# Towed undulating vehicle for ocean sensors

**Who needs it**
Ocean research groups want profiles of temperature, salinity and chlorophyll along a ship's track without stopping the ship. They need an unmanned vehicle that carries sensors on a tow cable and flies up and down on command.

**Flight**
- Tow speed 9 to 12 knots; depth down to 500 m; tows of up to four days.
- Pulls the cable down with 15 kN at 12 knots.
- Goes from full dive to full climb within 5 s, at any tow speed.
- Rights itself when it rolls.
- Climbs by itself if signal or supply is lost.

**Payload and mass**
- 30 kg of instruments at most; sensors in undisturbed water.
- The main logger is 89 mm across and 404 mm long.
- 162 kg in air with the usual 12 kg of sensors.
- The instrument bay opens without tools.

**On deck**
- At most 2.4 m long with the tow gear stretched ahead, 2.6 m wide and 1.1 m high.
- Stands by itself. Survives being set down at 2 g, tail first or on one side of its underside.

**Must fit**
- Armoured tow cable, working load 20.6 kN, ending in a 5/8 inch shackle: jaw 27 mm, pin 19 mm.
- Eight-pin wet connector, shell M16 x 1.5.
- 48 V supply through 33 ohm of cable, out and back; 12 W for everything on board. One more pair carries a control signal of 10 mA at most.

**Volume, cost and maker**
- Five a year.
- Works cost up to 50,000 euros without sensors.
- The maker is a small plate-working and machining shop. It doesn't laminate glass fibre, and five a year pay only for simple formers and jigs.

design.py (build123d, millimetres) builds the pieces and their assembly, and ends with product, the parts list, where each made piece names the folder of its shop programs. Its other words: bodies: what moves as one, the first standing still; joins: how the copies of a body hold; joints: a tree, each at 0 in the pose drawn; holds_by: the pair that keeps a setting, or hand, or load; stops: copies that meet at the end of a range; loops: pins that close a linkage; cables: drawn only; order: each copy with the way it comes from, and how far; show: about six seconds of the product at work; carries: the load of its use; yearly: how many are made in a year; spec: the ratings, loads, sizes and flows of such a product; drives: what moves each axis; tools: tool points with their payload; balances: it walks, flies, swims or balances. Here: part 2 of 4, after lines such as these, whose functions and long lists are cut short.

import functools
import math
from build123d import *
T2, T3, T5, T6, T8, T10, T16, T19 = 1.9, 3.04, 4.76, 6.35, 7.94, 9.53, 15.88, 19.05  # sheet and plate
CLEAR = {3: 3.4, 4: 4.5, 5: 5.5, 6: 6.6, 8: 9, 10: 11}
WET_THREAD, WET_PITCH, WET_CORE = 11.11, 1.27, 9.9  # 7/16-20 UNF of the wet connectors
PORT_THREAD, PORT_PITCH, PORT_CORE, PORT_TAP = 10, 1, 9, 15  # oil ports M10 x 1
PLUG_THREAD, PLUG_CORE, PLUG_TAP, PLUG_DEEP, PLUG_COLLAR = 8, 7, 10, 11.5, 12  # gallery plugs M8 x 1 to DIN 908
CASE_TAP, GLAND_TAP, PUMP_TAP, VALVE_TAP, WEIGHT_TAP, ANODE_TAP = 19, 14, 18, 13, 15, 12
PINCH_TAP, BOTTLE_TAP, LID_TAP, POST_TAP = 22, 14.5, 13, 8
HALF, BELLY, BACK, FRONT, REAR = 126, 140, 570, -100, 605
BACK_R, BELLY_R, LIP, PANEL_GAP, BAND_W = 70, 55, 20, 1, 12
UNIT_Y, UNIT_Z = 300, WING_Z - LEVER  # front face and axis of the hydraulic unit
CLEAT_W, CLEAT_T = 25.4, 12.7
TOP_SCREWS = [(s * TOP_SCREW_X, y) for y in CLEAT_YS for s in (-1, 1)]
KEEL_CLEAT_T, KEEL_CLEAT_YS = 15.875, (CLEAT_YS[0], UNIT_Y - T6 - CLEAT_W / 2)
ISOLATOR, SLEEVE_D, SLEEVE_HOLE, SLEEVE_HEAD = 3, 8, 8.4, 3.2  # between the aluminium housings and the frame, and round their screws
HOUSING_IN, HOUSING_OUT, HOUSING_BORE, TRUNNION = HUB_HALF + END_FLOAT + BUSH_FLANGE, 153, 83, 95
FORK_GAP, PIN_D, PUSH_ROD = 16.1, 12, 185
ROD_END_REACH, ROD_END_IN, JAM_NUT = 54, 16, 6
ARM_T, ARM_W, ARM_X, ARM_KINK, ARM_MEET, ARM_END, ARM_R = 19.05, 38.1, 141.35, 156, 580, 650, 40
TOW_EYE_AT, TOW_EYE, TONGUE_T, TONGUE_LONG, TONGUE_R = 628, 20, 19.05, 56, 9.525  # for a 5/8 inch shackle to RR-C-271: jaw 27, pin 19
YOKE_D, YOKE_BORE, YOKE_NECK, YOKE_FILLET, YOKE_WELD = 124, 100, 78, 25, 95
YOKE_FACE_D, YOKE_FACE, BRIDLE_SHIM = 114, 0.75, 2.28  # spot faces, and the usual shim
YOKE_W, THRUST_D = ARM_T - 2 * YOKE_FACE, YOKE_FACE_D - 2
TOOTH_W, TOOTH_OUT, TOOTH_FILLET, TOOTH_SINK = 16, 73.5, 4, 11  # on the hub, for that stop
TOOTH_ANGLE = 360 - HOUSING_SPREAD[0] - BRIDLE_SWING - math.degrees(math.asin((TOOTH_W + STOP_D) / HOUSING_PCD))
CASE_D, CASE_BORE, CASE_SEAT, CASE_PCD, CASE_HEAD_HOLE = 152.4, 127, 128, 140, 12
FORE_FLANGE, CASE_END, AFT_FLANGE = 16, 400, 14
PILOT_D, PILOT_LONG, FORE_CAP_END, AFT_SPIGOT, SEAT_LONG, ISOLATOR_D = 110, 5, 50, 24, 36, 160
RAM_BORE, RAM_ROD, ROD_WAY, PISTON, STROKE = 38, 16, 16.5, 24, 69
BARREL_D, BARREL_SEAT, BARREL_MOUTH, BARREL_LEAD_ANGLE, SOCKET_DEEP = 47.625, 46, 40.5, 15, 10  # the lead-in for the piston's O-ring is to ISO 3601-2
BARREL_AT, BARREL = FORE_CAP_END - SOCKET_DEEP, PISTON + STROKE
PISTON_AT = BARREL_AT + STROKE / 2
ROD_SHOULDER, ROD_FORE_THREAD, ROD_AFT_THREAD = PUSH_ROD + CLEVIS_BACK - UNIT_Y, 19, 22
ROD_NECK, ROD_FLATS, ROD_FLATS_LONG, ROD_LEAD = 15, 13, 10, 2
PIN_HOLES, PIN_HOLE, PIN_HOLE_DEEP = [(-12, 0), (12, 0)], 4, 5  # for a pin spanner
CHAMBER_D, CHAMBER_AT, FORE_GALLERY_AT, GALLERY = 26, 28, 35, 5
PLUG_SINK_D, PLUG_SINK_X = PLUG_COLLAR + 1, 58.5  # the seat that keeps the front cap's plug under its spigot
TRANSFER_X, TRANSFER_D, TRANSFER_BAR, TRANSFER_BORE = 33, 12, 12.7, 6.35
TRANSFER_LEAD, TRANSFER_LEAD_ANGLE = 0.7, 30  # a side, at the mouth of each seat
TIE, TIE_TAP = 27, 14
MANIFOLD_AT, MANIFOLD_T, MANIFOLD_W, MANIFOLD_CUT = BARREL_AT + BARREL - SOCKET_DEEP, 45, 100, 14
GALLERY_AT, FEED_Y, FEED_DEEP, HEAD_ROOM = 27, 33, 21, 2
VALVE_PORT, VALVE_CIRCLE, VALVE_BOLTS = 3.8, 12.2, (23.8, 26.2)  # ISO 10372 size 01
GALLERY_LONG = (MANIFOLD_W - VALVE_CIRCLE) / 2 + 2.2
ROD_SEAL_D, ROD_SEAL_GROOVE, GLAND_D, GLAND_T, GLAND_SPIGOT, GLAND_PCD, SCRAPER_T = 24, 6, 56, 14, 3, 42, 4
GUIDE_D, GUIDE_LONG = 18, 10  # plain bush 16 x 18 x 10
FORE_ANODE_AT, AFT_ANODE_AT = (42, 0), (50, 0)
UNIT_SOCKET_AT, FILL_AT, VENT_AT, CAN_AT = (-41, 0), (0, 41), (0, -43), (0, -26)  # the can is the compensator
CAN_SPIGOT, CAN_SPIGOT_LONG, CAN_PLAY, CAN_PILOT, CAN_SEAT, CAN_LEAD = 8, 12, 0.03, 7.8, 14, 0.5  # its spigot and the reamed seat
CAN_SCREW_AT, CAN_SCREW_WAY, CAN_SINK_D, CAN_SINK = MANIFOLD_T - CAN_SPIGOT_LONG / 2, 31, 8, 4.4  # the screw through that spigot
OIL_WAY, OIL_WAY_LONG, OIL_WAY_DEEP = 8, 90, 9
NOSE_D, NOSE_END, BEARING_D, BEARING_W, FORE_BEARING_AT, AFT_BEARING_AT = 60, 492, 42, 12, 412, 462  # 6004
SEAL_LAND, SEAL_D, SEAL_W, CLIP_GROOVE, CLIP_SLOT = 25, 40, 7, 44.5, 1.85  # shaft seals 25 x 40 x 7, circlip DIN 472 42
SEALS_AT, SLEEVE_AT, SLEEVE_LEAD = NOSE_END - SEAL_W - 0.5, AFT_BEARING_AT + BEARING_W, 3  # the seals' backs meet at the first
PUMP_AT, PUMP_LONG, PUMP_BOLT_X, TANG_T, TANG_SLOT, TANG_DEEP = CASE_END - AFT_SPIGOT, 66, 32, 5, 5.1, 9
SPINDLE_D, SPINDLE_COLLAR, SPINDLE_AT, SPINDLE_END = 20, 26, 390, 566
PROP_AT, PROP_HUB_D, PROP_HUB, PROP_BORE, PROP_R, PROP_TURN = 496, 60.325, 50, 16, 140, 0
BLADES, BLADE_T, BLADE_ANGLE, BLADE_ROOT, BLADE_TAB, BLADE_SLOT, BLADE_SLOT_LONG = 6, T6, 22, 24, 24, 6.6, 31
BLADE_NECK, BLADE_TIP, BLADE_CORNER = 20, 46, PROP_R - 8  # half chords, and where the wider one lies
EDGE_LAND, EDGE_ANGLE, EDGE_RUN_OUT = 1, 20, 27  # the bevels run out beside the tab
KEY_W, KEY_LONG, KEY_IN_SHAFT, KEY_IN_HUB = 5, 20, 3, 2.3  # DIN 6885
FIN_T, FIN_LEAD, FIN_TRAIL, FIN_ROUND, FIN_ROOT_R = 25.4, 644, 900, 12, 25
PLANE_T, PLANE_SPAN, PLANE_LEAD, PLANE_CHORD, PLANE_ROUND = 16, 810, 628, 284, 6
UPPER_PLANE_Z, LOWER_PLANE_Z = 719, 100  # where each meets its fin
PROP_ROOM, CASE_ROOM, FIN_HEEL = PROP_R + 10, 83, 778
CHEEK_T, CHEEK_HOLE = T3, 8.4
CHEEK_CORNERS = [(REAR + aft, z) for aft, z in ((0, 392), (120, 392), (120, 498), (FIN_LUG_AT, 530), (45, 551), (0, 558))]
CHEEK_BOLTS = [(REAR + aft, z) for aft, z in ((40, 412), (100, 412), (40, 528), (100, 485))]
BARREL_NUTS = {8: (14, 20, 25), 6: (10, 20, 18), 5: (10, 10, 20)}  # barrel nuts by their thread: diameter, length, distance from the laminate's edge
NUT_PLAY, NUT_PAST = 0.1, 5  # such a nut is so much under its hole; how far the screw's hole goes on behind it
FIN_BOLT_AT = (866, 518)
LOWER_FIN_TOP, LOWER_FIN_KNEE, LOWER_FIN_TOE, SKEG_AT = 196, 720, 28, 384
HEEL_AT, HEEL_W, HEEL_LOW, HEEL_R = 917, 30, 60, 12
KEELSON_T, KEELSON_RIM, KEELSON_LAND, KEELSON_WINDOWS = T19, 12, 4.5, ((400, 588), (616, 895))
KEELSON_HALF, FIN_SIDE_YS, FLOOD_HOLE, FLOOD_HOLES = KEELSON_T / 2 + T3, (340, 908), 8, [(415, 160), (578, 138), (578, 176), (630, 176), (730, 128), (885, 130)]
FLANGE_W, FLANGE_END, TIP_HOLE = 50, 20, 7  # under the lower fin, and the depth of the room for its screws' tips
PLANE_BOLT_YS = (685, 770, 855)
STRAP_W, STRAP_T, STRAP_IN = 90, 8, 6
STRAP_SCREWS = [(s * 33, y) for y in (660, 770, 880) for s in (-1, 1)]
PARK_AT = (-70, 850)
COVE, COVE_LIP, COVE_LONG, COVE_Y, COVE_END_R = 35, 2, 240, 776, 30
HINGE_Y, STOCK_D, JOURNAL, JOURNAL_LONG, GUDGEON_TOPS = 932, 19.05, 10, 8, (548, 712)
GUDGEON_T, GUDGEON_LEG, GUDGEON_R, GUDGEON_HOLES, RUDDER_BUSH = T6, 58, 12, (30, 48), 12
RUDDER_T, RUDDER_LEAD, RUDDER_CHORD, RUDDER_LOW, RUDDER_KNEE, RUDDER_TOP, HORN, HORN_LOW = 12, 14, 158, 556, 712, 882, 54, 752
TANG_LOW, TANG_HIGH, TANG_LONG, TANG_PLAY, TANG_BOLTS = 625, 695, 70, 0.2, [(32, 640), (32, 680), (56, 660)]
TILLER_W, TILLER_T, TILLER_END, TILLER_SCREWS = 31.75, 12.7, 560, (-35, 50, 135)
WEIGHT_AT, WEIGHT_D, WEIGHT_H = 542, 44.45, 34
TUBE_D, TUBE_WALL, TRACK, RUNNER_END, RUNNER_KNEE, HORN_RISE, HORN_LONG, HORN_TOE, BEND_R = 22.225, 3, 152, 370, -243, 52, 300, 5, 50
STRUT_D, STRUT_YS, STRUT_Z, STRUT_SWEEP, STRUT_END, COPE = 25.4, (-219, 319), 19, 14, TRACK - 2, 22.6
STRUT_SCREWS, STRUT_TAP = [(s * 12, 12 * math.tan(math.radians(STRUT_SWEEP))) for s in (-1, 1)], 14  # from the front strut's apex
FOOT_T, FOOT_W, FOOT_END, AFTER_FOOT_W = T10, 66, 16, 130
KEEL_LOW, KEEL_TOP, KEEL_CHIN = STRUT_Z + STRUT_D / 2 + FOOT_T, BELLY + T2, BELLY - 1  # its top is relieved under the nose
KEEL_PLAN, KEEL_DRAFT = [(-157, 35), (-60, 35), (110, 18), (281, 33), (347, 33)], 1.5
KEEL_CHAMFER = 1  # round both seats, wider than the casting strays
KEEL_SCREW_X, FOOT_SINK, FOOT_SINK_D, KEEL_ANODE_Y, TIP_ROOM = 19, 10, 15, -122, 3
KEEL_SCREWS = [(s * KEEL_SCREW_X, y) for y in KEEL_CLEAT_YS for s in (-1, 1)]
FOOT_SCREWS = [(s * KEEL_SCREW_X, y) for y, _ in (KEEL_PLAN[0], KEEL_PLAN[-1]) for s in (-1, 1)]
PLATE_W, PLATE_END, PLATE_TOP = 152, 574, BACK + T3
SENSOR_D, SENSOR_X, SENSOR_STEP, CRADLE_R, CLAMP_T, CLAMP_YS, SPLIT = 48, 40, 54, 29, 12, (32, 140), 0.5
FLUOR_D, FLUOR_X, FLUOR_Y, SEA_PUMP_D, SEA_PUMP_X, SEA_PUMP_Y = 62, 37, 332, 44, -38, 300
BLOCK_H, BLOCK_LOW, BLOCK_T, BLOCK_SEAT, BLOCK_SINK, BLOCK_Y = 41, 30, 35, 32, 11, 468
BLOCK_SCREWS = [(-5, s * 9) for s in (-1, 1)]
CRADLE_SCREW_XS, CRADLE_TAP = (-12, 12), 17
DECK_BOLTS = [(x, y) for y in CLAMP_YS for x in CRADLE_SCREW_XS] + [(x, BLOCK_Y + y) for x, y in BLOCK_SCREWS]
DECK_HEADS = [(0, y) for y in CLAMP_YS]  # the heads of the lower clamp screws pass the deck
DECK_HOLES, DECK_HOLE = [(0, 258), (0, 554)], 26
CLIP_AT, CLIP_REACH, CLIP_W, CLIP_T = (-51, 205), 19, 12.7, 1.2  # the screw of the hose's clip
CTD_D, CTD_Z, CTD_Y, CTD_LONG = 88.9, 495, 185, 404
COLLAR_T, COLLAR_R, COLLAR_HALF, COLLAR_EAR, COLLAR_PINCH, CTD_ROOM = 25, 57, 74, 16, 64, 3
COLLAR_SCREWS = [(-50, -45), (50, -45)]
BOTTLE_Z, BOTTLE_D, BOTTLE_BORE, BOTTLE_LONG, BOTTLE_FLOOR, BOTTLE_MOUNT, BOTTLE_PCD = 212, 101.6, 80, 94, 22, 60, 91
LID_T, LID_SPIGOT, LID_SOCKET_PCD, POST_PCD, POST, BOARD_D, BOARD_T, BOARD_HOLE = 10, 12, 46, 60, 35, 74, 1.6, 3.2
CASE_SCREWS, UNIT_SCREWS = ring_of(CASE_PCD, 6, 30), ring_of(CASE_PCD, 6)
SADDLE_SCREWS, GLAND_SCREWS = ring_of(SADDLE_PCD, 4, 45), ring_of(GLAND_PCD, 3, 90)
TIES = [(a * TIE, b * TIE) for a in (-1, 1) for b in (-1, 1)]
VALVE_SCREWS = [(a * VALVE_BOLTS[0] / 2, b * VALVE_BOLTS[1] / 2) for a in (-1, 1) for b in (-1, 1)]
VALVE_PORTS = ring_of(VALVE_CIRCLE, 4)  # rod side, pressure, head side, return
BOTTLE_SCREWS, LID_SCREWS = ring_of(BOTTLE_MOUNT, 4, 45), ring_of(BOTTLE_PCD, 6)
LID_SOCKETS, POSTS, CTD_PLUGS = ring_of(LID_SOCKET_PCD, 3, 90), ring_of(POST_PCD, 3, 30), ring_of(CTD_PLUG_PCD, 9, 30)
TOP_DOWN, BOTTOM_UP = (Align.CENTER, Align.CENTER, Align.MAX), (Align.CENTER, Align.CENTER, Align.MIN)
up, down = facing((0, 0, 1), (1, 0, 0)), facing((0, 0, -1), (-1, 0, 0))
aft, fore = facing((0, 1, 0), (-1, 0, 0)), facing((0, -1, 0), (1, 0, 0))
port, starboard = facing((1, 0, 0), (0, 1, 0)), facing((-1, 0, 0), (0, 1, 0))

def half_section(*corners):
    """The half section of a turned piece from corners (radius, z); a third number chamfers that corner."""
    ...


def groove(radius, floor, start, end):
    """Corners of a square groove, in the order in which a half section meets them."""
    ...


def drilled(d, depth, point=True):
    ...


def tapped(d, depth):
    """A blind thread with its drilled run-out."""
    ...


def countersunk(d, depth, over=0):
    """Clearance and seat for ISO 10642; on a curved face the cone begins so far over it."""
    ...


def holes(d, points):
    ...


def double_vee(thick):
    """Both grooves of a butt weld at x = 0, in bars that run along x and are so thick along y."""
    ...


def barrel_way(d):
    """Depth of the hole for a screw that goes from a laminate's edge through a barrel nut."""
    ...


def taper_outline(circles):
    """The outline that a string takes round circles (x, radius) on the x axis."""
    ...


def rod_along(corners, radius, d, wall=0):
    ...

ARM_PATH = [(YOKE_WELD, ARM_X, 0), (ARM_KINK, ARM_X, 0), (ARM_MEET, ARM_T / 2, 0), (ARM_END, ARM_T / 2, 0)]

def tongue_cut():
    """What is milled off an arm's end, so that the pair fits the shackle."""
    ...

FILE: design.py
def make_bridle_arm():
    """Its crank sees 45 MPa in ordinary flight and 146 MPa, bending and tension together, at the tow cable's working load of 20.6 kN.
    Its butt weld to the hub is welded through, ground flush and radiographed, and sees 78 MPa at 17 kN and 95 at that load."""
    with BuildPart() as arm:
        with BuildLine() as path:
            FilletPolyline(*ARM_PATH, radius=ARM_R)
        with BuildSketch(port(*ARM_PATH[0]) * Plane.XY):
            Rectangle(ARM_T, ARM_W)
        sweep(path=path.wire())
        for cut in (tongue_cut(), Location(ARM_PATH[0]) * double_vee(ARM_T)):
            extrude(cut, ARM_W, both=True, mode=Mode.SUBTRACT)
        with Locations(Location((TOW_EYE_AT, ARM_T, 0), (-90, 0, 0))):
            drilled(TOW_EYE, ARM_T, point=False)
    return arm.part


def yoke_outline(stock=0):
    """A drop that runs out into the arm's section, with the stop's tooth on its lightly loaded back."""
    neck = Vector(YOKE_NECK, ARM_W / 2)
    lean = math.atan2(neck.Y, neck.X) + math.acos(YOKE_D / 2 / neck.length)
    upper = [(YOKE_D / 2 * math.cos(lean), YOKE_D / 2 * math.sin(lean)), (neck.X, neck.Y), (YOKE_WELD, neck.Y)]
    with BuildSketch() as outline:
        Circle(YOKE_D / 2)
        with Locations(Rotation(0, 0, TOOTH_ANGLE)):
            Rectangle(TOOTH_OUT + stock, TOOTH_W, align=(Align.MIN, Align.CENTER))
        fillet(outline.vertices().sort_by_distance(Vector(YOKE_D / 2, 0).rotate(Axis.Z, TOOTH_ANGLE))[:2], TOOTH_FILLET)
        Polygon(*[(x, -y) for x, y in upper], *upper[::-1], align=None)
        fillet(outline.vertices().sort_by_distance((YOKE_NECK, 0))[:2], YOKE_FILLET)
        holes(YOKE_BORE, [(0, 0)])
    return outline.sketch


def make_bridle_hub():
    """Both are bored and faced in line once the bridle is welded; the tooth's end, on which the bush's screw seats, is then milled from the bore. The eye sees 145 MPa at 20.6 kN."""
    with BuildPart() as hub:
        extrude(yoke_outline(), ARM_T / 2, both=True)
        extrude(fore(YOKE_WELD, 0, 0) * double_vee(ARM_T), ARM_W, both=True, mode=Mode.SUBTRACT)
        with Locations(up(0, 0, ARM_T / 2), down(0, 0, -ARM_T / 2)):
            drilled(YOKE_FACE_D, YOKE_FACE, point=False)
            with Locations((0, 0, -YOKE_FACE)):
                Cone(YOKE_BORE / 2, YOKE_BORE / 2 + 0.8, 0.8, align=TOP_DOWN, mode=Mode.SUBTRACT)
        with Locations(Rotation(0, 0, TOOTH_ANGLE) * port(TOOTH_OUT, 0, 0)):
            drilled(CLEAR[5], TOOTH_SINK)
            drilled(5, YOKE_D / 4, point=False)
    return hub.part


def make_bridle_shim():
    """Cut from the sheet, 0.3 to 4.76, that leaves the welded bridle 0.3 of float a side on the welded frame."""
    return make_ring(TRUNNION + 0.4, THRUST_D, BRIDLE_SHIM)


# ---- pieces of the hydraulic unit
CASE_RING_AT, AFT_RING_AT, CASE_RING_FLOOR, RING_SLOT = FORE_FLANGE + 5, CASE_END - 10, 123.2, 4  # O-ring 123 x 3
BARREL_RING_AT, BARREL_RING_FLOOR, BARREL_RING_SLOT = 3, 43, 2.65  # O-ring 43 x 2
TRANSFER_RING_FLOOR, TRANSFER_RING_SLOT = 9.7, 2  # O-ring 9.5 x 1.5
PISTON_RING_FLOOR = 33.1  # O-ring 33 x 3
SLEEVE_RING_AT, SLEEVE_RING_FLOOR, SLEEVE_RING_SLOT = SLEEVE_AT + 12, 17.7, 2  # O-ring 17.5 x 1.5


def plug_seat():
    drilled(PLUG_CORE, PLUG_DEEP)
    drilled(PLUG_THREAD, PLUG_TAP, point=False)


def transfer_seat(oil_way):
    drilled(TRANSFER_D, SOCKET_DEEP, point=False)
    Cone(TRANSFER_D / 2, TRANSFER_D / 2 + TRANSFER_LEAD, TRANSFER_LEAD / math.tan(math.radians(TRANSFER_LEAD_ANGLE)), align=TOP_DOWN, mode=Mode.SUBTRACT)
    drilled(VALVE_PORT, oil_way)


def make_unit_case():
    with BuildPart() as case:
        revolve(half_section((CASE_SEAT / 2, FORE_FLANGE, 1), (CASE_D / 2, FORE_FLANGE), (CASE_D / 2, CASE_END), (CASE_SEAT / 2, CASE_END, 1), (CASE_SEAT / 2, CASE_END - SEAT_LONG),
                             (CASE_BORE / 2, CASE_END - SEAT_LONG - 2), (CASE_BORE / 2, FORE_FLANGE + SEAT_LONG + 2), (CASE_SEAT / 2, FORE_FLANGE + SEAT_LONG)), Axis.Z)
        with Locations(*[way(x, y, z) for way, z in ((down, FORE_FLANGE), (up, CASE_END)) for x, y in CASE_SCREWS]):
            tapped(5, CASE_TAP)
    return case.part


def make_front_cap():
    """It is also the ram's rod head."""
    spigot, seal_floor = CASE_SEAT / 2 - 0.04, GLAND_SPIGOT + ROD_SEAL_GROOVE - PILOT_LONG
    with BuildPart() as cap:
        revolve(half_section((ROD_SEAL_D / 2, -PILOT_LONG, 0.8), (PILOT_D / 2, -PILOT_LONG, 1), (PILOT_D / 2, ISOLATOR), (CASE_D / 2, ISOLATOR, 0.5), (CASE_D / 2, FORE_FLANGE), (spigot, FORE_FLANGE),
                             *groove(spigot, CASE_RING_FLOOR / 2, CASE_RING_AT, CASE_RING_AT + RING_SLOT), (spigot, FORE_CAP_END, 1), (BARREL_SEAT / 2, FORE_CAP_END, 1), (BARREL_SEAT / 2, BARREL_AT),
                             (CHAMBER_D / 2, BARREL_AT), (CHAMBER_D / 2, CHAMBER_AT), (ROD_WAY / 2, CHAMBER_AT, 0.5), (ROD_WAY / 2, seal_floor), (ROD_SEAL_D / 2, seal_floor)), Axis.Z)
        with Locations((0, 0, FORE_FLANGE)):
            with Locations(*CASE_SCREWS):
                drilled(CLEAR[5], FORE_FLANGE, point=False)
            with Locations(*UNIT_SCREWS):
                drilled(6, FORE_FLANGE, point=False)
        with Locations(*[down(x, y, -PILOT_LONG) for x, y in GLAND_SCREWS]):
            tapped(5, GLAND_TAP)
        with Locations(down(*FORE_ANODE_AT, -PILOT_LONG)):
            tapped(8, ANODE_TAP)
        for (x, y), thread, core, place in ((UNIT_SOCKET_AT, WET_THREAD, WET_CORE, down), (FILL_AT, PORT_THREAD, PORT_CORE, down), (VENT_AT, PORT_THREAD, PORT_CORE, up)):
            with Locations(place(x, y, FORE_CAP_END if place is up else -PILOT_LONG)):
                drilled(core, FORE_CAP_END + PILOT_LONG, point=False)
                drilled(thread, PORT_TAP, point=False)
        with Locations((0, 0, FORE_CAP_END)):
            with Locations(*TIES):
                tapped(6, TIE_TAP)
            with Locations((TRANSFER_X, 0)):
                transfer_seat(FORE_CAP_END - FORE_GALLERY_AT)
        with Locations(port(PLUG_SINK_X, 0, FORE_GALLERY_AT)):
            Cylinder(PLUG_SINK_D / 2, spigot - PLUG_SINK_X, align=BOTTOM_UP, mode=Mode.SUBTRACT)
            drilled(GALLERY, PLUG_SINK_X - CHAMBER_D / 2 + 2, point=False)
            plug_seat()
    return cap.part


def make_rear_cap():
    """It carries the pump, both bearings and both shaft seals. A slot under the pump lets the oil, a little over sea pressure, in to them."""
    spigot, back, shoulder, clip = CASE_SEAT / 2 - 0.04, CASE_END + AFT_FLANGE, AFT_BEARING_AT + BEARING_W, FORE_BEARING_AT - CLIP_SLOT
    with BuildPart() as cap:
        revolve(half_section((BEARING_D / 2, PUMP_AT, 1), (spigot, PUMP_AT, 1), *groove(spigot, CASE_RING_FLOOR / 2, AFT_RING_AT, AFT_RING_AT + RING_SLOT), (spigot, CASE_END), (CASE_D / 2, CASE_END),
                             (CASE_D / 2, back, 1), (NOSE_D / 2, back, 4), (NOSE_D / 2, NOSE_END, 2), (SEAL_D / 2, NOSE_END, 0.8), (SEAL_D / 2, SEALS_AT - SEAL_W), (15, SEALS_AT - SEAL_W),
                             (15, shoulder), (BEARING_D / 2, shoulder), *groove(BEARING_D / 2, CLIP_GROOVE / 2, FORE_BEARING_AT, clip)), Axis.Z)
        with Locations(*[(x, y, back) for x, y in CASE_SCREWS]):
            drilled(CLEAR[5], AFT_FLANGE, point=False)
        with Locations(*[down(s * PUMP_BOLT_X, 0, PUMP_AT) for s in (-1, 1)]):
            tapped(6, PUMP_TAP)
        with Locations((*AFT_ANODE_AT, back)):
            tapped(8, ANODE_TAP)
        with BuildSketch(Plane.XY.offset(PUMP_AT)):
            SlotOverall(OIL_WAY_LONG, OIL_WAY, rotation=90)
        extrude(amount=OIL_WAY_DEEP, mode=Mode.SUBTRACT)
    return cap.part


def sealed_tube(bar, seat, bore, floor, slot, length, mouth, lead):
    """A tube with a spigot and an O-ring groove at each end; its bore widens to a mouth over the length lead."""
    spigot, step, ring = seat / 2 - 0.03, SOCKET_DEEP + 0.5, BARREL_RING_AT
    with BuildPart() as tube:
        revolve(half_section((bore / 2, lead), (mouth / 2, 0), (spigot, 0, 0.5), *groove(spigot, floor / 2, ring, ring + slot), (spigot, step), (bar / 2, step), (bar / 2, length - step), (spigot, length - step),
                             *groove(spigot, floor / 2, length - ring - slot, length - ring), (spigot, length, 0.5), (mouth / 2, length), (bore / 2, length - lead)), Axis.Z)
    return tube.part


def barrel_lead(stock=0):
    """How far the lead-in reaches into a bore that has so much stock a side."""
    return ((BARREL_MOUTH - RAM_BORE) / 2 + stock) / math.tan(math.radians(BARREL_LEAD_ANGLE))


def make_ram_barrel(stock=0):
    """Either mouth is wider than the piston's O-ring, which is 39.1 across in its groove."""
    return sealed_tube(BARREL_D, BARREL_SEAT, RAM_BORE - 2 * stock, BARREL_RING_FLOOR, BARREL_RING_SLOT, BARREL, BARREL_MOUTH, barrel_lead(stock))


def make_transfer_tube():
    return sealed_tube(TRANSFER_BAR, TRANSFER_D, TRANSFER_BORE, TRANSFER_RING_FLOOR, TRANSFER_RING_SLOT, BARREL, TRANSFER_BORE + 1, 0.5)


def make_piston():
    with BuildPart() as piston:
        land = RAM_BORE / 2 - 0.04
        revolve(half_section((6, 0), (land, 0, 0.8), *groove(land, PISTON_RING_FLOOR / 2, (PISTON - RING_SLOT) / 2, (PISTON + RING_SLOT) / 2), (land, PISTON, 0.8), (6, PISTON)), Axis.Z)  # M12
        with Locations(*[(x, y, PISTON) for x, y in PIN_HOLES]):
            drilled(PIN_HOLE, PIN_HOLE_DEEP)
    return piston.part


def make_piston_rod(stock=0):
    """Piston and clevis go on with a sealing thread lock, the rod held by its flats. These lie on a neck that passes under the seal's lip."""
    with BuildPart() as rod:
        r, relief, neck_end = RAM_ROD / 2 - 0.02 + stock, 4.7, ROD_SHOULDER + ROD_FLATS_LONG
        revolve(half_section((0, ROD_SHOULDER - ROD_FORE_THREAD), (6, ROD_SHOULDER - ROD_FORE_THREAD, 1.2), *groove(6, relief, ROD_SHOULDER - 4, ROD_SHOULDER)[:3], (ROD_NECK / 2, ROD_SHOULDER, 0.3),
                             (ROD_NECK / 2, neck_end), (r, neck_end + ROD_LEAD), (r, PISTON_AT, 0.3), *groove(6, relief, PISTON_AT, PISTON_AT + 4)[1:], (6, PISTON_AT + ROD_AFT_THREAD, 1.2),
                             (0, PISTON_AT + ROD_AFT_THREAD)), Axis.Z)
        with Locations(*[(s * (ROD_FLATS / 2 + 1), 0, ROD_SHOULDER) for s in (-1, 1)]):
            Box(2, RAM_ROD, ROD_FLATS_LONG, align=BOTTOM_UP, mode=Mode.SUBTRACT)
    return rod.part


def make_gland():
    """Of the cap's own metal. It holds the rod's plastic guide and the scraper and keeps the rod seal in; its spigot centres it in the seal's bore."""
    with BuildPart() as gland:
        spigot, end, floor = ROD_SEAL_D / 2 - 0.02, GLAND_T + GLAND_SPIGOT, SCRAPER_T + GUIDE_LONG
        revolve(half_section((ROD_SEAL_D / 2, 0, 0.5), (GLAND_D / 2, 0, 0.5), (GLAND_D / 2, GLAND_T, 0.5), (spigot, GLAND_T), (spigot, end, 0.3), (ROD_WAY / 2, end, 0.3), (ROD_WAY / 2, floor),
                             (GUIDE_D / 2, floor), (GUIDE_D / 2, SCRAPER_T, 0.4), (ROD_SEAL_D / 2, SCRAPER_T)), Axis.Z)
        with Locations(*GLAND_SCREWS):
            Hole(CLEAR[5] / 2)
    return gland.part


def make_manifold():
    """The ram's blind head. Pressure comes in at +y, return leaves at -y into the case, the rod side is fed at +x."""
    edge, reach = MANIFOLD_W / 2, MANIFOLD_T - GALLERY_AT
    with BuildPart() as block:
        Box(MANIFOLD_W, MANIFOLD_W, MANIFOLD_T, align=BOTTOM_UP)
        chamfer(block.edges().filter_by(Axis.Z), MANIFOLD_CUT)
        with Locations(down(0, 0, 0)):
            drilled(BARREL_SEAT, SOCKET_DEEP, point=False)
            Cone(BARREL_SEAT / 2, BARREL_SEAT / 2 + 1, 1, align=TOP_DOWN, mode=Mode.SUBTRACT)
            drilled(CHAMBER_D, SOCKET_DEEP + HEAD_ROOM, point=False)
        with Locations(down(TRANSFER_X, 0, 0)):
            transfer_seat(GALLERY_AT)
        with Locations(*TIES):
            Hole(CLEAR[6] / 2)
        with Locations(up(0, FEED_Y, MANIFOLD_T)):
            drilled(PORT_CORE, FEED_DEEP)
            drilled(PORT_THREAD, PORT_TAP, point=False)
        with Locations((0, 0, MANIFOLD_T)):
            with Locations(*VALVE_SCREWS):
                tapped(4, VALVE_TAP)
            with Locations(CAN_AT):
                drilled(CAN_PILOT, reach)
                drilled(CAN_SPIGOT, CAN_SEAT, point=False)
                Cone(CAN_SPIGOT / 2, CAN_SPIGOT / 2 + CAN_LEAD, CAN_LEAD, align=TOP_DOWN, mode=Mode.SUBTRACT)
            with Locations(*VALVE_PORTS[:2], VALVE_PORTS[3]):
                drilled(VALVE_PORT, reach)
            with Locations(VALVE_PORTS[2]):
                drilled(VALVE_PORT, MANIFOLD_T, point=False)
        with Locations(fore(CAN_AT[0], -edge, CAN_SCREW_AT)):
            drilled(CAN_SINK_D, CAN_SINK, point=False)
            drilled(CLEAR[4], CAN_SCREW_WAY)
        plugged = [port(edge, 0, GALLERY_AT), aft(0, edge, GALLERY_AT)]
        with Locations(*plugged, fore(0, -edge, GALLERY_AT)):
            drilled(GALLERY, GALLERY_LONG)
        with Locations(*plugged):
            plug_seat()
    return block.part


KEY_AT = PROP_AT + PROP_HUB / 2
SPINDLE_THREAD_AT = PROP_AT + PROP_HUB - 1


def make_impeller_shaft(stock=0):
    """Behind the after bearing it is a sliding fit for the seals' sleeve, which the impeller's nut clamps."""
    seat, slide, collar, end = SPINDLE_D / 2 + 0.005 + stock, SPINDLE_D / 2 - 0.015 + stock, SPINDLE_COLLAR / 2, PROP_BORE / 2 - 0.015
    with BuildPart() as shaft:
        revolve(half_section((0, SPINDLE_AT), (seat, SPINDLE_AT, 1), (seat, FORE_BEARING_AT + BEARING_W), (collar, FORE_BEARING_AT + BEARING_W), (collar, AFT_BEARING_AT), (seat, AFT_BEARING_AT),
                             (seat, SLEEVE_AT), (slide, SLEEVE_AT + 0.5), *groove(slide, SLEEVE_RING_FLOOR / 2, SLEEVE_RING_AT, SLEEVE_RING_AT + SLEEVE_RING_SLOT), (slide, PROP_AT - 0.5, 0.8),
                             (end, PROP_AT - 0.5), (end, SPINDLE_THREAD_AT), *groove(6, 4.7, SPINDLE_THREAD_AT, SPINDLE_THREAD_AT + 3)[1:], (6, SPINDLE_END, 1.2), (0, SPINDLE_END)), Axis.Z)
        with Locations((0, 0, SPINDLE_AT)):
            Box(SPINDLE_COLLAR, TANG_SLOT, TANG_DEEP, align=BOTTOM_UP, mode=Mode.SUBTRACT)
        with BuildSketch(port(PROP_BORE / 2 - KEY_IN_SHAFT, 0, KEY_AT) * Plane.XY):
            SlotOverall(KEY_LONG, KEY_W, rotation=90)
        extrude(amount=KEY_W, mode=Mode.SUBTRACT)
    return shaft.part


def make_seal_sleeve(stock=0):
    """The hard-chromed land of both lips, which go on over its lead-in; it is renewed with them."""
    bore, land = SPINDLE_D / 2, SEAL_LAND / 2 + stock
    with BuildPart() as sleeve:
        revolve(half_section((bore, SLEEVE_AT, 0.8), (land, SLEEVE_AT), (land, PROP_AT - SLEEVE_LEAD), (SEAL_LAND / 2 - 1, PROP_AT), (bore, PROP_AT)), Axis.Z)
    return sleeve.part


def blade_seat(k):
    """The floor of a blade's slot in the hub's coordinates: x along the chord, z outward."""
    return Rotation(0, 0, 360 * k / BLADES) * port(BLADE_ROOT, 0, PROP_HUB / 2) * Rotation(0, 0, BLADE_ANGLE)


def make_impeller_hub():
    with BuildPart() as hub:
        revolve(half_section((PROP_BORE / 2, 0, 0.5), (PROP_HUB_D / 2, 0, 1), (PROP_HUB_D / 2, PROP_HUB, 4), (PROP_BORE / 2, PROP_HUB, 0.5)), Axis.Z)
        Box(PROP_BORE / 2 + KEY_IN_HUB, KEY_W, PROP_HUB, align=(Align.MIN, Align.CENTER, Align.MIN), mode=Mode.SUBTRACT)
        for k in range(BLADES):
            with BuildSketch(Plane(blade_seat(k))):
                SlotOverall(BLADE_SLOT_LONG, BLADE_SLOT)
            extrude(amount=10, mode=Mode.SUBTRACT)
    return hub.part


def blade_outline():
    """x along the chord, y outward from the shaft's axis."""
    tab, heel = BLADE_TAB / 2, PROP_HUB_D / 2 - 0.6
    side = [(tab, BLADE_ROOT), (tab, heel), (BLADE_NECK, heel - 2), (BLADE_TIP, BLADE_CORNER)]
    with BuildSketch() as flat:
        with BuildLine():
            rim = Polyline(*[(-x, y) for x, y in side[::-1]], *side)
            ThreePointArc(rim @ 1, (0, PROP_R), rim @ 0)
        make_face()
        fillet(flat.vertices().group_by(Axis.Y)[-1], 22)
    return flat.sketch


BLADE_EDGES = [(Vector(s * EDGE_RUN_OUT, BLADE_ROOT), Vector(s * BLADE_TIP, BLADE_CORNER))[::s] for s in (1, -1)]


def make_impeller_blade():
    """Both edges are bevelled on the after face."""
    with BuildPart() as blade:
        extrude(blade_outline(), BLADE_T)
        for start, end in BLADE_EDGES:
            split(bisect_by=Plane(start + (0, 0, EDGE_LAND), z_dir=Vector(0, 0, 1).rotate(Axis(start, end - start), EDGE_ANGLE)), keep=Keep.BOTTOM)
    return blade.part


def fin_outline():
    """With the fairings off, the hydraulic unit slides out under it."""
    root, steps = (FIN_LEAD - FIN_ROOT_R, BACK), [(FIN_HEEL, UNIT_Z + PROP_ROOM), (FIN_HEEL, UNIT_Z + CASE_ROOM)]
    with BuildSketch() as outline:
        with BuildLine():
            Polyline((FIN_LEAD, BACK + FIN_ROOT_R), (FIN_LEAD, UPPER_PLANE_Z), (FIN_TRAIL, UPPER_PLANE_Z), (FIN_TRAIL, UNIT_Z + PROP_ROOM), *steps, (REAR, UNIT_Z + CASE_ROOM), (REAR, BACK), root)
            TangentArc(root, (FIN_LEAD, BACK + FIN_ROOT_R), tangent=(1, 0))
        make_face()
        fillet([outline.vertices().sort_by_distance(corner)[0] for corner in steps], 10)
    return outline.sketch


def barrel_at(d, mouth):
    """The middle of a barrel nut, with x along its screw; mouth is the screw's place on a laminate's edge."""
    return Plane((mouth * Location((0, 0, -BARREL_NUTS[d][2]))).position, x_dir=mouth.z_axis.direction, z_dir=(0, 0, 1)).location


FIN_MOUTHS = {8: [aft(y, UPPER_PLANE_Z, 0) for y in PLANE_BOLT_YS], 6: [port(FIN_TRAIL, top - drop, 0) for top in GUDGEON_TOPS for drop in GUDGEON_HOLES]}

RUDDER_MOUTHS = [aft(x, RUDDER_TOP, 0) for x in TILLER_SCREWS]


def make_upper_fin():
    """No thread is cut in it: its root is bolted between two cheeks, and tailplane and gudgeons are screwed into barrel nuts."""
    with BuildPart() as plate:
        extrude(fin_outline(), FIN_T / 2, both=True)
        fillet([e for e in plate.edges() if abs(e.center().Z) > FIN_T / 2 - 0.1 and e.center().X < FIN_LEAD + 0.1 and e.center().Y > BACK], FIN_ROUND)
        for d, mouths in FIN_MOUTHS.items():
            with Locations(*mouths):
                drilled(CLEAR[d], barrel_way(d))
            with Locations(*[barrel_at(d, mouth) for mouth in mouths]):
                Hole(BARREL_NUTS[d][0] / 2)
        with Locations(*CHEEK_BOLTS):
            Hole(CHEEK_HOLE / 2)
        with Locations(FIN_BOLT_AT):  # its bolt clamps the plies ahead of the lower gudgeon
            Hole(CLEAR[6] / 2)
    return plate.part


def make_fin_cheek():
    """The pair is welded to the rear bulkhead about a dummy fin, and drilled in line. 1 kN on the fin's trailing edge gives 2.5 kN of shear a bolt and cheek."""
    with BuildPart() as cheek:
        with BuildSketch():
            Polygon(*CHEEK_CORNERS, align=None)
            holes(CHEEK_HOLE, CHEEK_BOLTS)
        extrude(amount=CHEEK_T)
    return cheek.part


KEELSON_LOW, KEELSON_THROAT = LOWER_PLANE_Z + T10, UNIT_Z - PROP_ROOM


def keelson(inset=0, start=UNIT_Y, end=HEEL_AT + HEEL_W):
    """The lower fin's outline without its heel, or what lies so far inside it between two stations."""
    floor = BELLY + T2 + PANEL_GAP
    with BuildSketch() as outline:
        Polygon((UNIT_Y, floor), (SKEG_AT, floor), (FIN_LEAD, KEELSON_LOW), (HEEL_AT + HEEL_W, KEELSON_LOW), (HEEL_AT + HEEL_W, KEELSON_THROAT), (FIN_HEEL, KEELSON_THROAT),
                (LOWER_FIN_KNEE, LOWER_FIN_TOP), (REAR - CLEAT_W, LOWER_FIN_TOP), (UNIT_Y, floor + LOWER_FIN_TOE), align=None)
        if inset:
            offset(amount=-inset, kind=Kind.INTERSECTION)
            with Locations((start, 0)):
                Rectangle(end - start, BACK, align=(Align.MIN, Align.MIN), mode=Mode.INTERSECT)
            fillet([v for v in outline.vertices() if min(v.X - start, end - v.X) < 0.01], 5)
    return outline.sketch


def lower_fin_outline():
    end = HEEL_AT + HEEL_W
    with BuildSketch() as flat:
        add(keelson())
        with Locations((HEEL_AT, HEEL_LOW)):
            Rectangle(HEEL_W, KEELSON_THROAT - HEEL_LOW, align=(Align.MIN, Align.MIN))
        corners = ((HEEL_AT, KEELSON_LOW), (HEEL_AT, HEEL_LOW), (end, HEEL_LOW), (end, KEELSON_THROAT), (FIN_HEEL, KEELSON_THROAT))
        fillet([flat.vertices().sort_by_distance(corner)[0] for corner in corners], HEEL_R)
        add([keelson(KEELSON_RIM, *ends) for ends in KEELSON_WINDOWS], mode=Mode.SUBTRACT)
    return flat.sketch


def make_lower_fin():
    """A keelson from the thrust bulkhead through the rear one; its two sides close it to a box. Hoisted, the vehicle lands on its heel.
    That gives 95 MPa at 3 g; the box yields at 3.4 kN sideways on the heel, or 2.8 kN on a tip of the tailplane."""
    with BuildPart() as plate:
        extrude(lower_fin_outline(), KEELSON_T / 2, both=True)
        with Locations(*[fore(y, KEELSON_LOW, 0) for y in PLANE_BOLT_YS]):
            drilled(CLEAR[8], TIP_HOLE)
    return plate.part


def make_fin_side():
    """Fillet-welded all round; the box floods and drains through it."""
    with BuildPart() as plate:
        with BuildSketch():
            add(keelson(KEELSON_LAND, *FIN_SIDE_YS))
            holes(FLOOD_HOLE, FLOOD_HOLES)
        extrude(amount=T3)
    return plate.part


def make_fin_flange():
    with BuildPart() as flange:
        with BuildSketch():
            with Locations((0, PLANE_BOLT_YS[1])):
                RectangleRounded(FLANGE_W, PLANE_BOLT_YS[-1] - PLANE_BOLT_YS[0] + 2 * FLANGE_END, FLANGE_END)
            holes(8, [(0, y) for y in PLANE_BOLT_YS])
        extrude(amount=T10)
    return flange.part


def make_tailplane():
    with BuildPart() as plane:
        with Locations((0, PLANE_LEAD + PLANE_CHORD / 2)):
            Box(PLANE_SPAN, PLANE_CHORD, PLANE_T, align=BOTTOM_UP)
        fillet(plane.edges().filter_by(Axis.X), PLANE_ROUND)
        for d, points in ((CLEAR[8], [(0, y) for y in PLANE_BOLT_YS]), (5, STRAP_SCREWS), (6, [PARK_AT])):
            with Locations(*points):
                Hole(d / 2)
    return plane.part


def make_tail_strap():
    with BuildPart() as strap:
        with BuildSketch():
            with Locations((0, PLANE_LEAD + PLANE_CHORD / 2)):
                RectangleRounded(STRAP_W, PLANE_CHORD - 2 * STRAP_IN, 4)
        extrude(amount=STRAP_T)
        for d, points in ((8, [(0, y) for y in PLANE_BOLT_YS]), (5, STRAP_SCREWS)):
            with Locations(*[(x, y, STRAP_T) for x, y in points]):
                countersunk(d, STRAP_T)
    return strap.part


def make_cove():
    """The flare between fin (x = 0) and tailplane (z = 0)."""
    with BuildPart() as cove:
        with BuildSketch() as plan:
            Rectangle(COVE, COVE_LONG, align=(Align.MIN, Align.CENTER))
            fillet(plan.vertices().group_by(Axis.X)[-1], COVE_END_R)
        extrude(amount=COVE)
        with Locations(aft(COVE, 0, COVE)):
            Hole(COVE - COVE_LIP)
    return cove.part


def make_gudgeon():
    """The leg lies on z = 0 and runs along -x; the ear stands up along z, its outer face on x = 0."""
    reach = HINGE_Y - FIN_TRAIL
    with BuildPart() as angle:
        with BuildSketch(Plane.XZ) as side:
            Polygon((-GUDGEON_LEG, 0), (0, 0), (0, reach), (-GUDGEON_T, reach), (-GUDGEON_T, GUDGEON_T), (-GUDGEON_LEG, GUDGEON_T), align=None)
            for inset in (0, GUDGEON_T):
                fillet(side.vertices().sort_by_distance((-inset, inset))[0], GUDGEON_R + GUDGEON_T - inset)
        extrude(amount=FIN_T / 2, both=True)
        with Locations(port(0, 0, reach)):
            Cylinder(FIN_T / 2, GUDGEON_T, arc_size=180, align=(Align.CENTER, Align.MIN, Align.MAX))
            drilled(RUDDER_BUSH, GUDGEON_T, point=False)
        with Locations(*[(-drop, 0) for drop in GUDGEON_HOLES]):
            Hole(CLEAR[6] / 2, 2 * GUDGEON_T)
    return angle.part


STOCK_LOW, STOCK_HIGH = GUDGEON_TOPS[0] + 1, GUDGEON_TOPS[1] - GUDGEON_T - 1.5


def make_rudder_stock():
    with BuildPart() as stock:
        journal = JOURNAL / 2 - 0.04
        revolve(half_section((0, STOCK_LOW - JOURNAL_LONG), (journal, STOCK_LOW - JOURNAL_LONG, 0.8), (journal, STOCK_LOW), (STOCK_D / 2, STOCK_LOW), (STOCK_D / 2, STOCK_HIGH),
                             (journal, STOCK_HIGH), (journal, STOCK_HIGH + JOURNAL_LONG, 0.8), (0, STOCK_HIGH + JOURNAL_LONG)), Axis.Z)
        with Locations((0, RUDDER_T / 2 + 5, (TANG_LOW + TANG_HIGH) / 2)):
            Box(STOCK_D, 10, TANG_HIGH - TANG_LOW + 2 * TANG_PLAY, mode=Mode.SUBTRACT)
    return stock.part


def make_rudder_tang():
    with BuildPart() as tang:
        with BuildSketch() as flat:
            with Locations((-4, TANG_LOW)):
                Rectangle(TANG_LONG + 4, TANG_HIGH - TANG_LOW, align=(Align.MIN, Align.MIN))
            fillet(flat.vertices().group_by(Axis.X)[-1], 28)
            holes(CLEAR[6], TANG_BOLTS)
        extrude(amount=T3)
    return tang.part


def make_rudder_blade():
    """x runs aft from the hinge, y is the height."""
    with BuildPart() as blade:
        with BuildSketch() as flat:
            Polygon((RUDDER_LEAD, RUDDER_LOW), (RUDDER_LEAD + 8, RUDDER_LOW), (RUDDER_CHORD, RUDDER_KNEE), (RUDDER_CHORD, RUDDER_TOP), (-HORN, RUDDER_TOP), (-HORN, HORN_LOW), (RUDDER_LEAD, HORN_LOW), align=None)
            fillet(flat.vertices().sort_by_distance((RUDDER_LEAD, HORN_LOW))[0], 7)
            holes(CLEAR[6], TANG_BOLTS)
        extrude(amount=RUDDER_T / 2, both=True)
        with Locations(*RUDDER_MOUTHS):
            drilled(CLEAR[5], barrel_way(5))
        across, long, _ = BARREL_NUTS[5]
        with Locations(*[barrel_at(5, mouth) * up(0, 0, long / 2) for mouth in RUDDER_MOUTHS]):
            drilled(across, RUDDER_T, point=False)
    return blade.part


def make_rudder_arm():
    with BuildPart() as arm:
        with Locations((-HORN, 0)):
            Box(HORN + TILLER_END, TILLER_W, TILLER_T, align=(Align.MIN, Align.CENTER, Align.MIN))
        with Locations(*[(x, 0, TILLER_T) for x in TILLER_SCREWS]):
            countersunk(5, TILLER_T)
        with Locations((WEIGHT_AT, 0)):
            Hole(CLEAR[8] / 2)
    return arm.part


def make_rudder_weight():
    with BuildPart() as weight:
        revolve(half_section((0, 0), (WEIGHT_D / 2, 0, 0.8), (WEIGHT_D / 2, WEIGHT_H, 1.5), (0, WEIGHT_H)), Axis.Z)
        with Locations(down(0, 0, 0)):
            tapped(8, WEIGHT_TAP)
    return weight.part


# ---- keel and skid
def keel_body(low, high):
    """Its flanks lean in toward the foot."""
    with BuildPart() as body:
        for z in (low, high):
            with BuildSketch(Plane((0, 0, z), x_dir=(0, 1, 0))):
                add(taper_outline([(y, r - (BELLY - z) * math.tan(math.radians(KEEL_DRAFT))) for y, r in KEEL_PLAN]))
        loft(ruled=True)
    return body.part


def make_keel():
    """Every screw passes through it into stainless steel."""
    with BuildPart() as keel:
        add(keel_body(KEEL_LOW, KEEL_TOP))
        with Locations((0, FRONT + PANEL_GAP, KEEL_CHIN)):
            Box(HALF, HALF, HALF, align=(Align.CENTER, Align.MAX, Align.MIN), mode=Mode.SUBTRACT)
        chamfer([edge for edge in keel.edges().filter_by(Plane.XY) if abs(edge.center().Y - FRONT - PANEL_GAP) > 0.01], KEEL_CHAMFER)
        with Locations(*KEEL_SCREWS):
            Hole(CLEAR[10] / 2)
        with Locations(*[(x, y, KEEL_TOP) for x, y in FOOT_SCREWS]):
            CounterBoreHole(CLEAR[8] / 2, FOOT_SINK_D / 2, FOOT_SINK)
        with Locations(down(0, KEEL_ANODE_Y, KEEL_LOW)):
            drilled(CLEAR[8], TIP_ROOM)
    return keel.part


RUNNER_PATH = [(0, RUNNER_END, 0), (0, RUNNER_KNEE, 0), (0, RUNNER_KNEE - HORN_LONG * math.cos(math.radians(HORN_RISE)), HORN_LONG * math.sin(math.radians(HORN_RISE)))]
STRUT_PATH = [(-TRACK, TRACK * math.tan(math.radians(STRUT_SWEEP)), 0), (0, 0, 0), (TRACK, TRACK * math.tan(math.radians(STRUT_SWEEP)), 0)]


def make_runner():
    return rod_along(RUNNER_PATH, BEND_R, TUBE_D, TUBE_WALL)


def make_cross_strut():
    with BuildPart() as strut:
        add(rod_along(STRUT_PATH, BEND_R, STRUT_D))
        with Locations(*[aft(s * TRACK, 0, TUBE_D / 2 - STRUT_Z) for s in (-1, 1)]):
            Hole(COPE / 2)
        Box(2 * STRUT_END, 4 * TRACK, 2 * STRUT_D, mode=Mode.INTERSECT)
    return strut.part


def make_front_strut():
    with BuildPart() as strut:
        add(make_cross_strut())
        with Locations(*[(x, y, STRUT_D / 2) for x, y in STRUT_SCREWS]):
            tapped(8, STRUT_TAP)
    return strut.part


FRONT_FOOT_THREADS, AFTER_FOOT_THREADS = [*FOOT_SCREWS[:2], (0, KEEL_ANODE_Y)], FOOT_SCREWS[2:]
FRONT_FOOT_HOLES = [(x, STRUT_YS[0] + y) for x, y in STRUT_SCREWS]


def foot(width, start, end, *bores):
    with BuildPart() as plate:
        with BuildSketch():
            with Locations((0, (start + end) / 2)):
                RectangleRounded(width, end - start + 2 * FOOT_END, FOOT_END)
            for d, points in bores:
                holes(d, points)
        extrude(amount=FOOT_T)
    return plate.part


def make_keel_foot():
    return foot(FOOT_W, STRUT_YS[0] + 3, KEEL_CLEAT_YS[0], (CLEAR[10], KEEL_SCREWS[:2]), (8, FRONT_FOOT_THREADS), (CLEAR[8], FRONT_FOOT_HOLES))


def make_after_foot():
    """Four screws straddle its strut. A landing on one runner at 2.5 g leaves it, them and the strut under their yield."""
    return foot(AFTER_FOOT_W, KEEL_CLEAT_YS[1], KEEL_PLAN[-1][0], (CLEAR[10], KEEL_SCREWS[2:]), (8, AFTER_FOOT_THREADS))


# ---- instrument mounts
def make_instrument_plate():
    with BuildPart() as plate:
        with BuildSketch():
            with Locations((0, (FRONT + PLATE_END) / 2)):
                RectangleRounded(PLATE_W, PLATE_END - FRONT, 12)
            for d, points in ((CLEAR[5], TOP_SCREWS[:2]), (CLEAR[6], [*DECK_BOLTS, CLIP_AT]), (11, DECK_HEADS), (DECK_HOLE, DECK_HOLES)):
                holes(d, points)
        extrude(amount=T3)
    return plate.part


def make_sensor_cap():
    """The highest layer of a clamp; the sensors' axes lie on y = 0."""
    with BuildPart() as cap:
        with BuildSketch():
            SlotCenterToCenter(2 * SENSOR_X, 2 * CRADLE_R)
            holes(SENSOR_D, [(-SENSOR_X, 0), (SENSOR_X, 0)])
            split(bisect_by=Plane.XZ.offset(-SPLIT), keep=Keep.BOTTOM)
        extrude(amount=CLAMP_T / 2, both=True)
        with Locations(aft(0, 0, 0)):
            Hole(CLEAR[6] / 2)
    return cap.part


def make_sensor_cradle():
    with BuildPart() as cradle:
        add(make_sensor_cap())
        with Locations(*[aft(x, CRADLE_R, 0) for x in CRADLE_SCREW_XS]):
            tapped(6, CRADLE_TAP)
    return cradle.part


def make_sensor_spacer():
    with BuildPart() as spacer:
        with BuildSketch():
            Rectangle(2 * (SENSOR_X + CRADLE_R), SENSOR_STEP - 2 * SPLIT)
            holes(SENSOR_D, [(a * SENSOR_X, b * SENSOR_STEP / 2) for a in (-1, 1) for b in (-1, 1)])
        extrude(amount=CLAMP_T / 2, both=True)
        with Locations(aft(0, 0, 0)):
            Hole(6 / 2)
    return spacer.part


def rear_half(outline, screw_hole):
    """Half of the clamp for fluorometer and pump; their axes lie on y = 0."""
    with BuildPart() as half:
        with BuildSketch():
            add(outline)
            holes(FLUOR_D, [(FLUOR_X, 0)])
            holes(SEA_PUMP_D, [(SEA_PUMP_X, 0)])
            split(bisect_by=Plane.XZ.offset(-SPLIT), keep=Keep.BOTTOM)
        extrude(amount=BLOCK_T / 2, both=True)
        with Locations(*[aft(x, 0, z) for x, z in BLOCK_SCREWS]):
            Hole(screw_hole / 2)
    return half.part


def make_rear_cradle():
    with BuildSketch() as outline:
        with Locations((SEA_PUMP_X - BLOCK_LOW, 0)):
            RectangleRounded(FLUOR_X + BLOCK_H - SEA_PUMP_X + BLOCK_LOW, 2 * BLOCK_H, 20, align=(Align.MIN, Align.CENTER))
    return rear_half(outline.sketch, 6)


def make_rear_clamp():
    with BuildPart() as clamp:
        add(rear_half(taper_outline([(SEA_PUMP_X, BLOCK_LOW), (FLUOR_X, BLOCK_H)]), CLEAR[6]))
        with Locations(*[aft(x, BLOCK_H, z) for x, z in BLOCK_SCREWS]):
            drilled(BLOCK_SINK, BLOCK_H - BLOCK_SEAT, point=False)
    return clamp.part


def make_ctd_collar():
    """The lower half, which stays on its bulkhead."""
    with BuildPart() as collar:
        with BuildSketch() as face:
            with Locations((0, -SPLIT)):
                Rectangle(2 * COLLAR_HALF, COLLAR_R, align=(Align.CENTER, Align.MAX))
            fillet(face.vertices().group_by(Axis.Y)[0], 12)
            holes(CTD_D, [(0, 0)])
            holes(6, COLLAR_SCREWS)
        extrude(amount=COLLAR_T)
        with Locations(*[aft(s * COLLAR_PINCH, -SPLIT, COLLAR_T / 2) for s in (-1, 1)]):
            tapped(6, PINCH_TAP)
    return collar.part


def make_ctd_cap():
    """With both caps off, the CTD slides 25 forward and lifts out by the top hatch."""
    with BuildPart() as cap:
        with BuildSketch() as face:
            Rectangle(2 * COLLAR_HALF, 2 * COLLAR_EAR)
            Circle(COLLAR_R)
            fillet([v for v in face.vertices() if abs(v.Y - COLLAR_EAR) < 0.01 and abs(v.X) < COLLAR_R], 4)
            holes(CTD_D, [(0, 0)])
            split(bisect_by=Plane.XZ.offset(-SPLIT), keep=Keep.BOTTOM)
        extrude(amount=COLLAR_T)
        with Locations(*[aft(s * COLLAR_PINCH, 0, COLLAR_T / 2) for s in (-1, 1)]):
            Hole(CLEAR[6] / 2)
    return cap.part


# ---- junction bottle
LID_RING_AT, LID_RING_FLOOR, LID_RING_SLOT = 4, 77, 2.65  # O-ring 77 x 2


def make_bottle():
    with BuildPart() as bottle:
        revolve(half_section((0, 0), (BOTTLE_D / 2, 0, 1), (BOTTLE_D / 2, BOTTLE_LONG), (BOTTLE_BORE / 2, BOTTLE_LONG, 1), (BOTTLE_BORE / 2, BOTTLE_FLOOR), (0, BOTTLE_FLOOR)), Axis.Z)
        with Locations(*[down(x, y, 0) for x, y in BOTTLE_SCREWS]):
            tapped(6, BOTTLE_TAP)
        with Locations(*[up(x, y, BOTTLE_LONG) for x, y in LID_SCREWS]):
            tapped(4, LID_TAP)
    return bottle.part


def make_bottle_lid():
    spigot = BOTTLE_BORE / 2 - 0.04
    with BuildPart() as lid:
        revolve(half_section((0, -LID_SPIGOT), (spigot, -LID_SPIGOT, 1), *groove(spigot, LID_RING_FLOOR / 2, -LID_RING_AT - LID_RING_SLOT, -LID_RING_AT), (spigot, 0), (BOTTLE_D / 2, 0), (BOTTLE_D / 2, LID_T, 0.5), (0, LID_T)), Axis.Z)
        with Locations(*LID_SCREWS):
            Hole(CLEAR[4] / 2)
        with Locations(*LID_SOCKETS):
            Hole(WET_THREAD / 2)
        with Locations(*[down(x, y, -LID_SPIGOT) for x, y in POSTS]):
            tapped(3, POST_TAP)
        with Locations((0, 0, LID_T)):
            tapped(8, ANODE_TAP)
    return lid.part


def make_junction_board():
    with BuildPart() as board:
        with BuildSketch():
            Circle(BOARD_D / 2)
            holes(BOARD_HOLE, POSTS)
        extrude(amount=BOARD_T)
    return board.part


# ---- standard parts
def shank(d, length, start=0):
    return (d / 2, start), (d / 2, -length, 0.1 * d), (0, -length)


def hexagon(across, z=0):
    with BuildSketch(Plane.XY.offset(z)) as flat:
        RegularPolygon(across / 2, 6, major_radius=False)
    return flat.sketch


@functools.cache
def make_cap_screw(d, length):
    head, key = {3: (5.5, 2.5), 4: (7, 3), 5: (8.5, 4), 6: (10, 5), 8: (13, 6), 10: (16, 8)}[d]
    with BuildPart() as screw:
        revolve(half_section((0, d), (head / 2, d, 0.08 * d), (head / 2, 0), *shank(d, length)), Axis.Z)
        extrude(hexagon(key, d), -0.55 * d, mode=Mode.SUBTRACT)
    return screw.part


@functools.cache
def make_button_screw(d, length):
    head, key, high = *{5: (9.5, 3), 6: (10.5, 4), 8: (14, 5)}[d], 0.55 * d
    with BuildPart() as screw:
        revolve(half_section((0, high), (0.38 * d, high), (0.36 * head, 0.72 * high), (0.45 * head, 0.4 * high), (head / 2, 0.15 * high), (head / 2, 0), *shank(d, length)), Axis.Z)
        extrude(hexagon(key, high), -0.35 * d, mode=Mode.SUBTRACT)
    return screw.part


@functools.cache
def make_countersunk_screw(d, length):
    with BuildPart() as screw:
        revolve(half_section((0, 0), (1.12 * d, 0), *shank(d, length, -0.62 * d)), Axis.Z)
        extrude(hexagon({5: 3, 8: 5}[d]), -0.4 * d, mode=Mode.SUBTRACT)
    return screw.part


@functools.cache
def make_hexagon_bolt(d, length, fitted=0):
    """With a fitted length its shank is 1 thicker, to DIN 609."""
    across, high = {6: (10, 4), 10: (16, 7)}[d]
    with BuildPart() as bolt:
        revolve(half_section((0, 0), *shank(d, length)), Axis.Z)
        if fitted:
            revolve(half_section((0, 0), *shank(d + 1, fitted)), Axis.Z)
        extrude(hexagon(across), high)
    return bolt.part


@functools.cache
def make_nut(d, height, collar=0):
    """With a collar it is the locking kind."""
    across = {6: 10, 8: 13, 10: 16, 12: 18}[d]
    with BuildPart() as nut:
        extrude(hexagon(across), height)
        if collar:
            with Locations((0, 0, height)):
                Cone(0.47 * across, 0.4 * across, collar, align=BOTTOM_UP)
        Hole(d / 2)
    return nut.part


def make_lock_nut(d):
    return make_nut(d, {6: 5.2, 8: 6.8, 10: 8.4, 12: 10.8}[d], 0.3 * d)


@functools.cache
def make_ring(bore, outside, height):
    """Washers, sleeves and bearing rings."""
    with BuildPart() as ring:
        Cylinder(outside / 2, height, align=BOTTOM_UP)
        Hole(bore / 2)
    return ring.part


@functools.cache
def make_o_ring(bore, cord):
    with BuildPart() as ring:
        Torus((bore + cord) / 2, cord / 2)
    return ring.part


@functools.cache
def make_turned_part(*corners):
    """A round bought part, by its half section."""
    with BuildPart() as part:
        revolve(half_section(*corners), Axis.Z)
    return part.part


@functools.cache
def make_thumb_screw(d, length, head, high):
    with BuildPart() as screw:
        revolve(half_section((0, high), (head / 2, high, 0.6), (head / 2, 0.5 * high, 0.6), (d, 0.5 * high), (d, 0), *shank(d, length)), Axis.Z)
        with Locations((0, 0, high)):
            with PolarLocations(head / 2, 16):
                drilled(head / 12, 0.5 * high, point=False)
    return screw.part


def screw_plug(d, collar):
    """DIN 908."""
    with BuildPart() as plug:
        revolve(half_section((0, 3), (collar / 2, 3, 0.4), (collar / 2, 0), *shank(d, 8)), Axis.Z)
        extrude(hexagon(d / 2, 3), -d / 2, mode=Mode.SUBTRACT)
    return plug.part


def make_oil_plug():
    return screw_plug(PLUG_THREAD, PLUG_COLLAR)


FILL_HEX, FILL_HEX_HIGH, FILL_NECK, FILL_CAP_AT, FILL_CAP_D, FILL_HIGH = 14, 8, 12, 13, 17, 30


def make_fill_plug():
    """A test coupling under its cap. The unit is evacuated and filled through it, and its check valve keeps the compensator's charge in when the hose comes off."""
    with BuildPart() as plug:
        revolve(half_section((0, FILL_HIGH), (FILL_CAP_D / 2, FILL_HIGH, 1), (FILL_CAP_D / 2, FILL_CAP_AT, 0.5), (FILL_NECK / 2, FILL_CAP_AT), (FILL_NECK / 2, 0), *shank(PORT_THREAD, 8)), Axis.Z)
        extrude(hexagon(FILL_HEX), FILL_HEX_HIGH)
    return plug.part


@functools.cache
def make_barrel_nut(d):
    """Its thread runs along x through the origin, as does the slot in its end at -z."""
    across, long, _ = BARREL_NUTS[d]
    with BuildPart() as nut:
        Cylinder((across - NUT_PLAY) / 2, long)
        chamfer(nut.edges().filter_by(GeomType.CIRCLE), 0.5)
        with Locations(port(0, 0, 0)):
            Hole(d / 2)
        with Locations((0, 0, -long / 2)):
            Box(across, 1.5, 3, mode=Mode.SUBTRACT)
    return nut.part


def make_screw_sleeve():
    """It goes in like a screw."""
    return make_turned_part((3.1, SLEEVE_HEAD), (6.5, SLEEVE_HEAD), (6.5, 0), (SLEEVE_D / 2, 0), (SLEEVE_D / 2, -6), (3.1, -6))


def make_pivot_screw():
    """Shoulder 12 x 30, thread M10."""
    with BuildPart() as screw:
        revolve(half_section((0, 9), (9, 9, 0.6), (9, 0), (PIN_D / 2 - 0.02, 0), (PIN_D / 2 - 0.02, -30), *shank(10, 46, -30)), Axis.Z)
        extrude(hexagon(6, 9), -5, mode=Mode.SUBTRACT)
    return screw.part


def make_rod_end():
    """M12, its eye on the origin and its stud along -z."""
    with BuildPart() as body:
        Cylinder(16, 12, rotation=(90, 0, 0))
        fillet(body.edges().filter_by(GeomType.CIRCLE), 1.8)
        revolve(half_section((0, -13.5), (7, -13.5), (6.7, -18), *shank(12, ROD_END_REACH, -21)), Axis.Z)
        Sphere(11.15, mode=Mode.SUBTRACT)
    return body.part


def make_rod_end_ball():
    with BuildPart() as ball:
        Sphere(11.12)
        Box(24, 16, 24, mode=Mode.INTERSECT)
        with Locations(Rotation(90, 0, 0)):
            Hole(PIN_D / 2)
    return ball.part


def make_circlip():
    with BuildPart() as ring:
        with BuildSketch():
            Circle(CLIP_GROOVE / 2)
            holes(CLIP_GROOVE - 6.6, [(0, -0.8)])
            with Locations(*[(s * 6.5, -19) for s in (-1, 1)]):
                Circle(2.3)
                Circle(1.25, mode=Mode.SUBTRACT)
            Rectangle(7.1, CLIP_GROOVE, align=(Align.CENTER, Align.MAX), mode=Mode.SUBTRACT)
        extrude(amount=1.75)
    return ring.part


def make_key():
    with BuildPart() as key:
        with BuildSketch():
            SlotOverall(KEY_LONG, KEY_W, rotation=90)
        extrude(amount=KEY_W)
    return key.part


def make_rod_seal():
    r, R = RAM_ROD / 2, ROD_SEAL_D / 2
    return make_turned_part((r + 0.2, 0), (R - 0.2, 0), (R, 4), (R - 0.5, 5), (R - 1.2, 5), ((r + R) / 2, 2.8), (r + 1.2, 5), (r + 0.5, 5), (r - 0.1, 4))


def make_scraper():
    r, R = RAM_ROD / 2, ROD_SEAL_D / 2
    return make_turned_part((r - 0.1, -2), (r + 0.8, -2), (r + 2, 0), (R, 0), (R, SCRAPER_T), (r + 1, SCRAPER_T), (r + 1, 0))


def make_shaft_seal():
    r, R = SEAL_LAND / 2, SEAL_D / 2
    return make_turned_part((r + 1.5, 0), (R, 0, 0.5), (R, SEAL_W, 0.5), (R - 2, SEAL_W), (R - 2, 2), (r + 2.2, 2), (r + 2.5, 6.2), (r + 1.6, 6.6), (r - 0.1, 5))
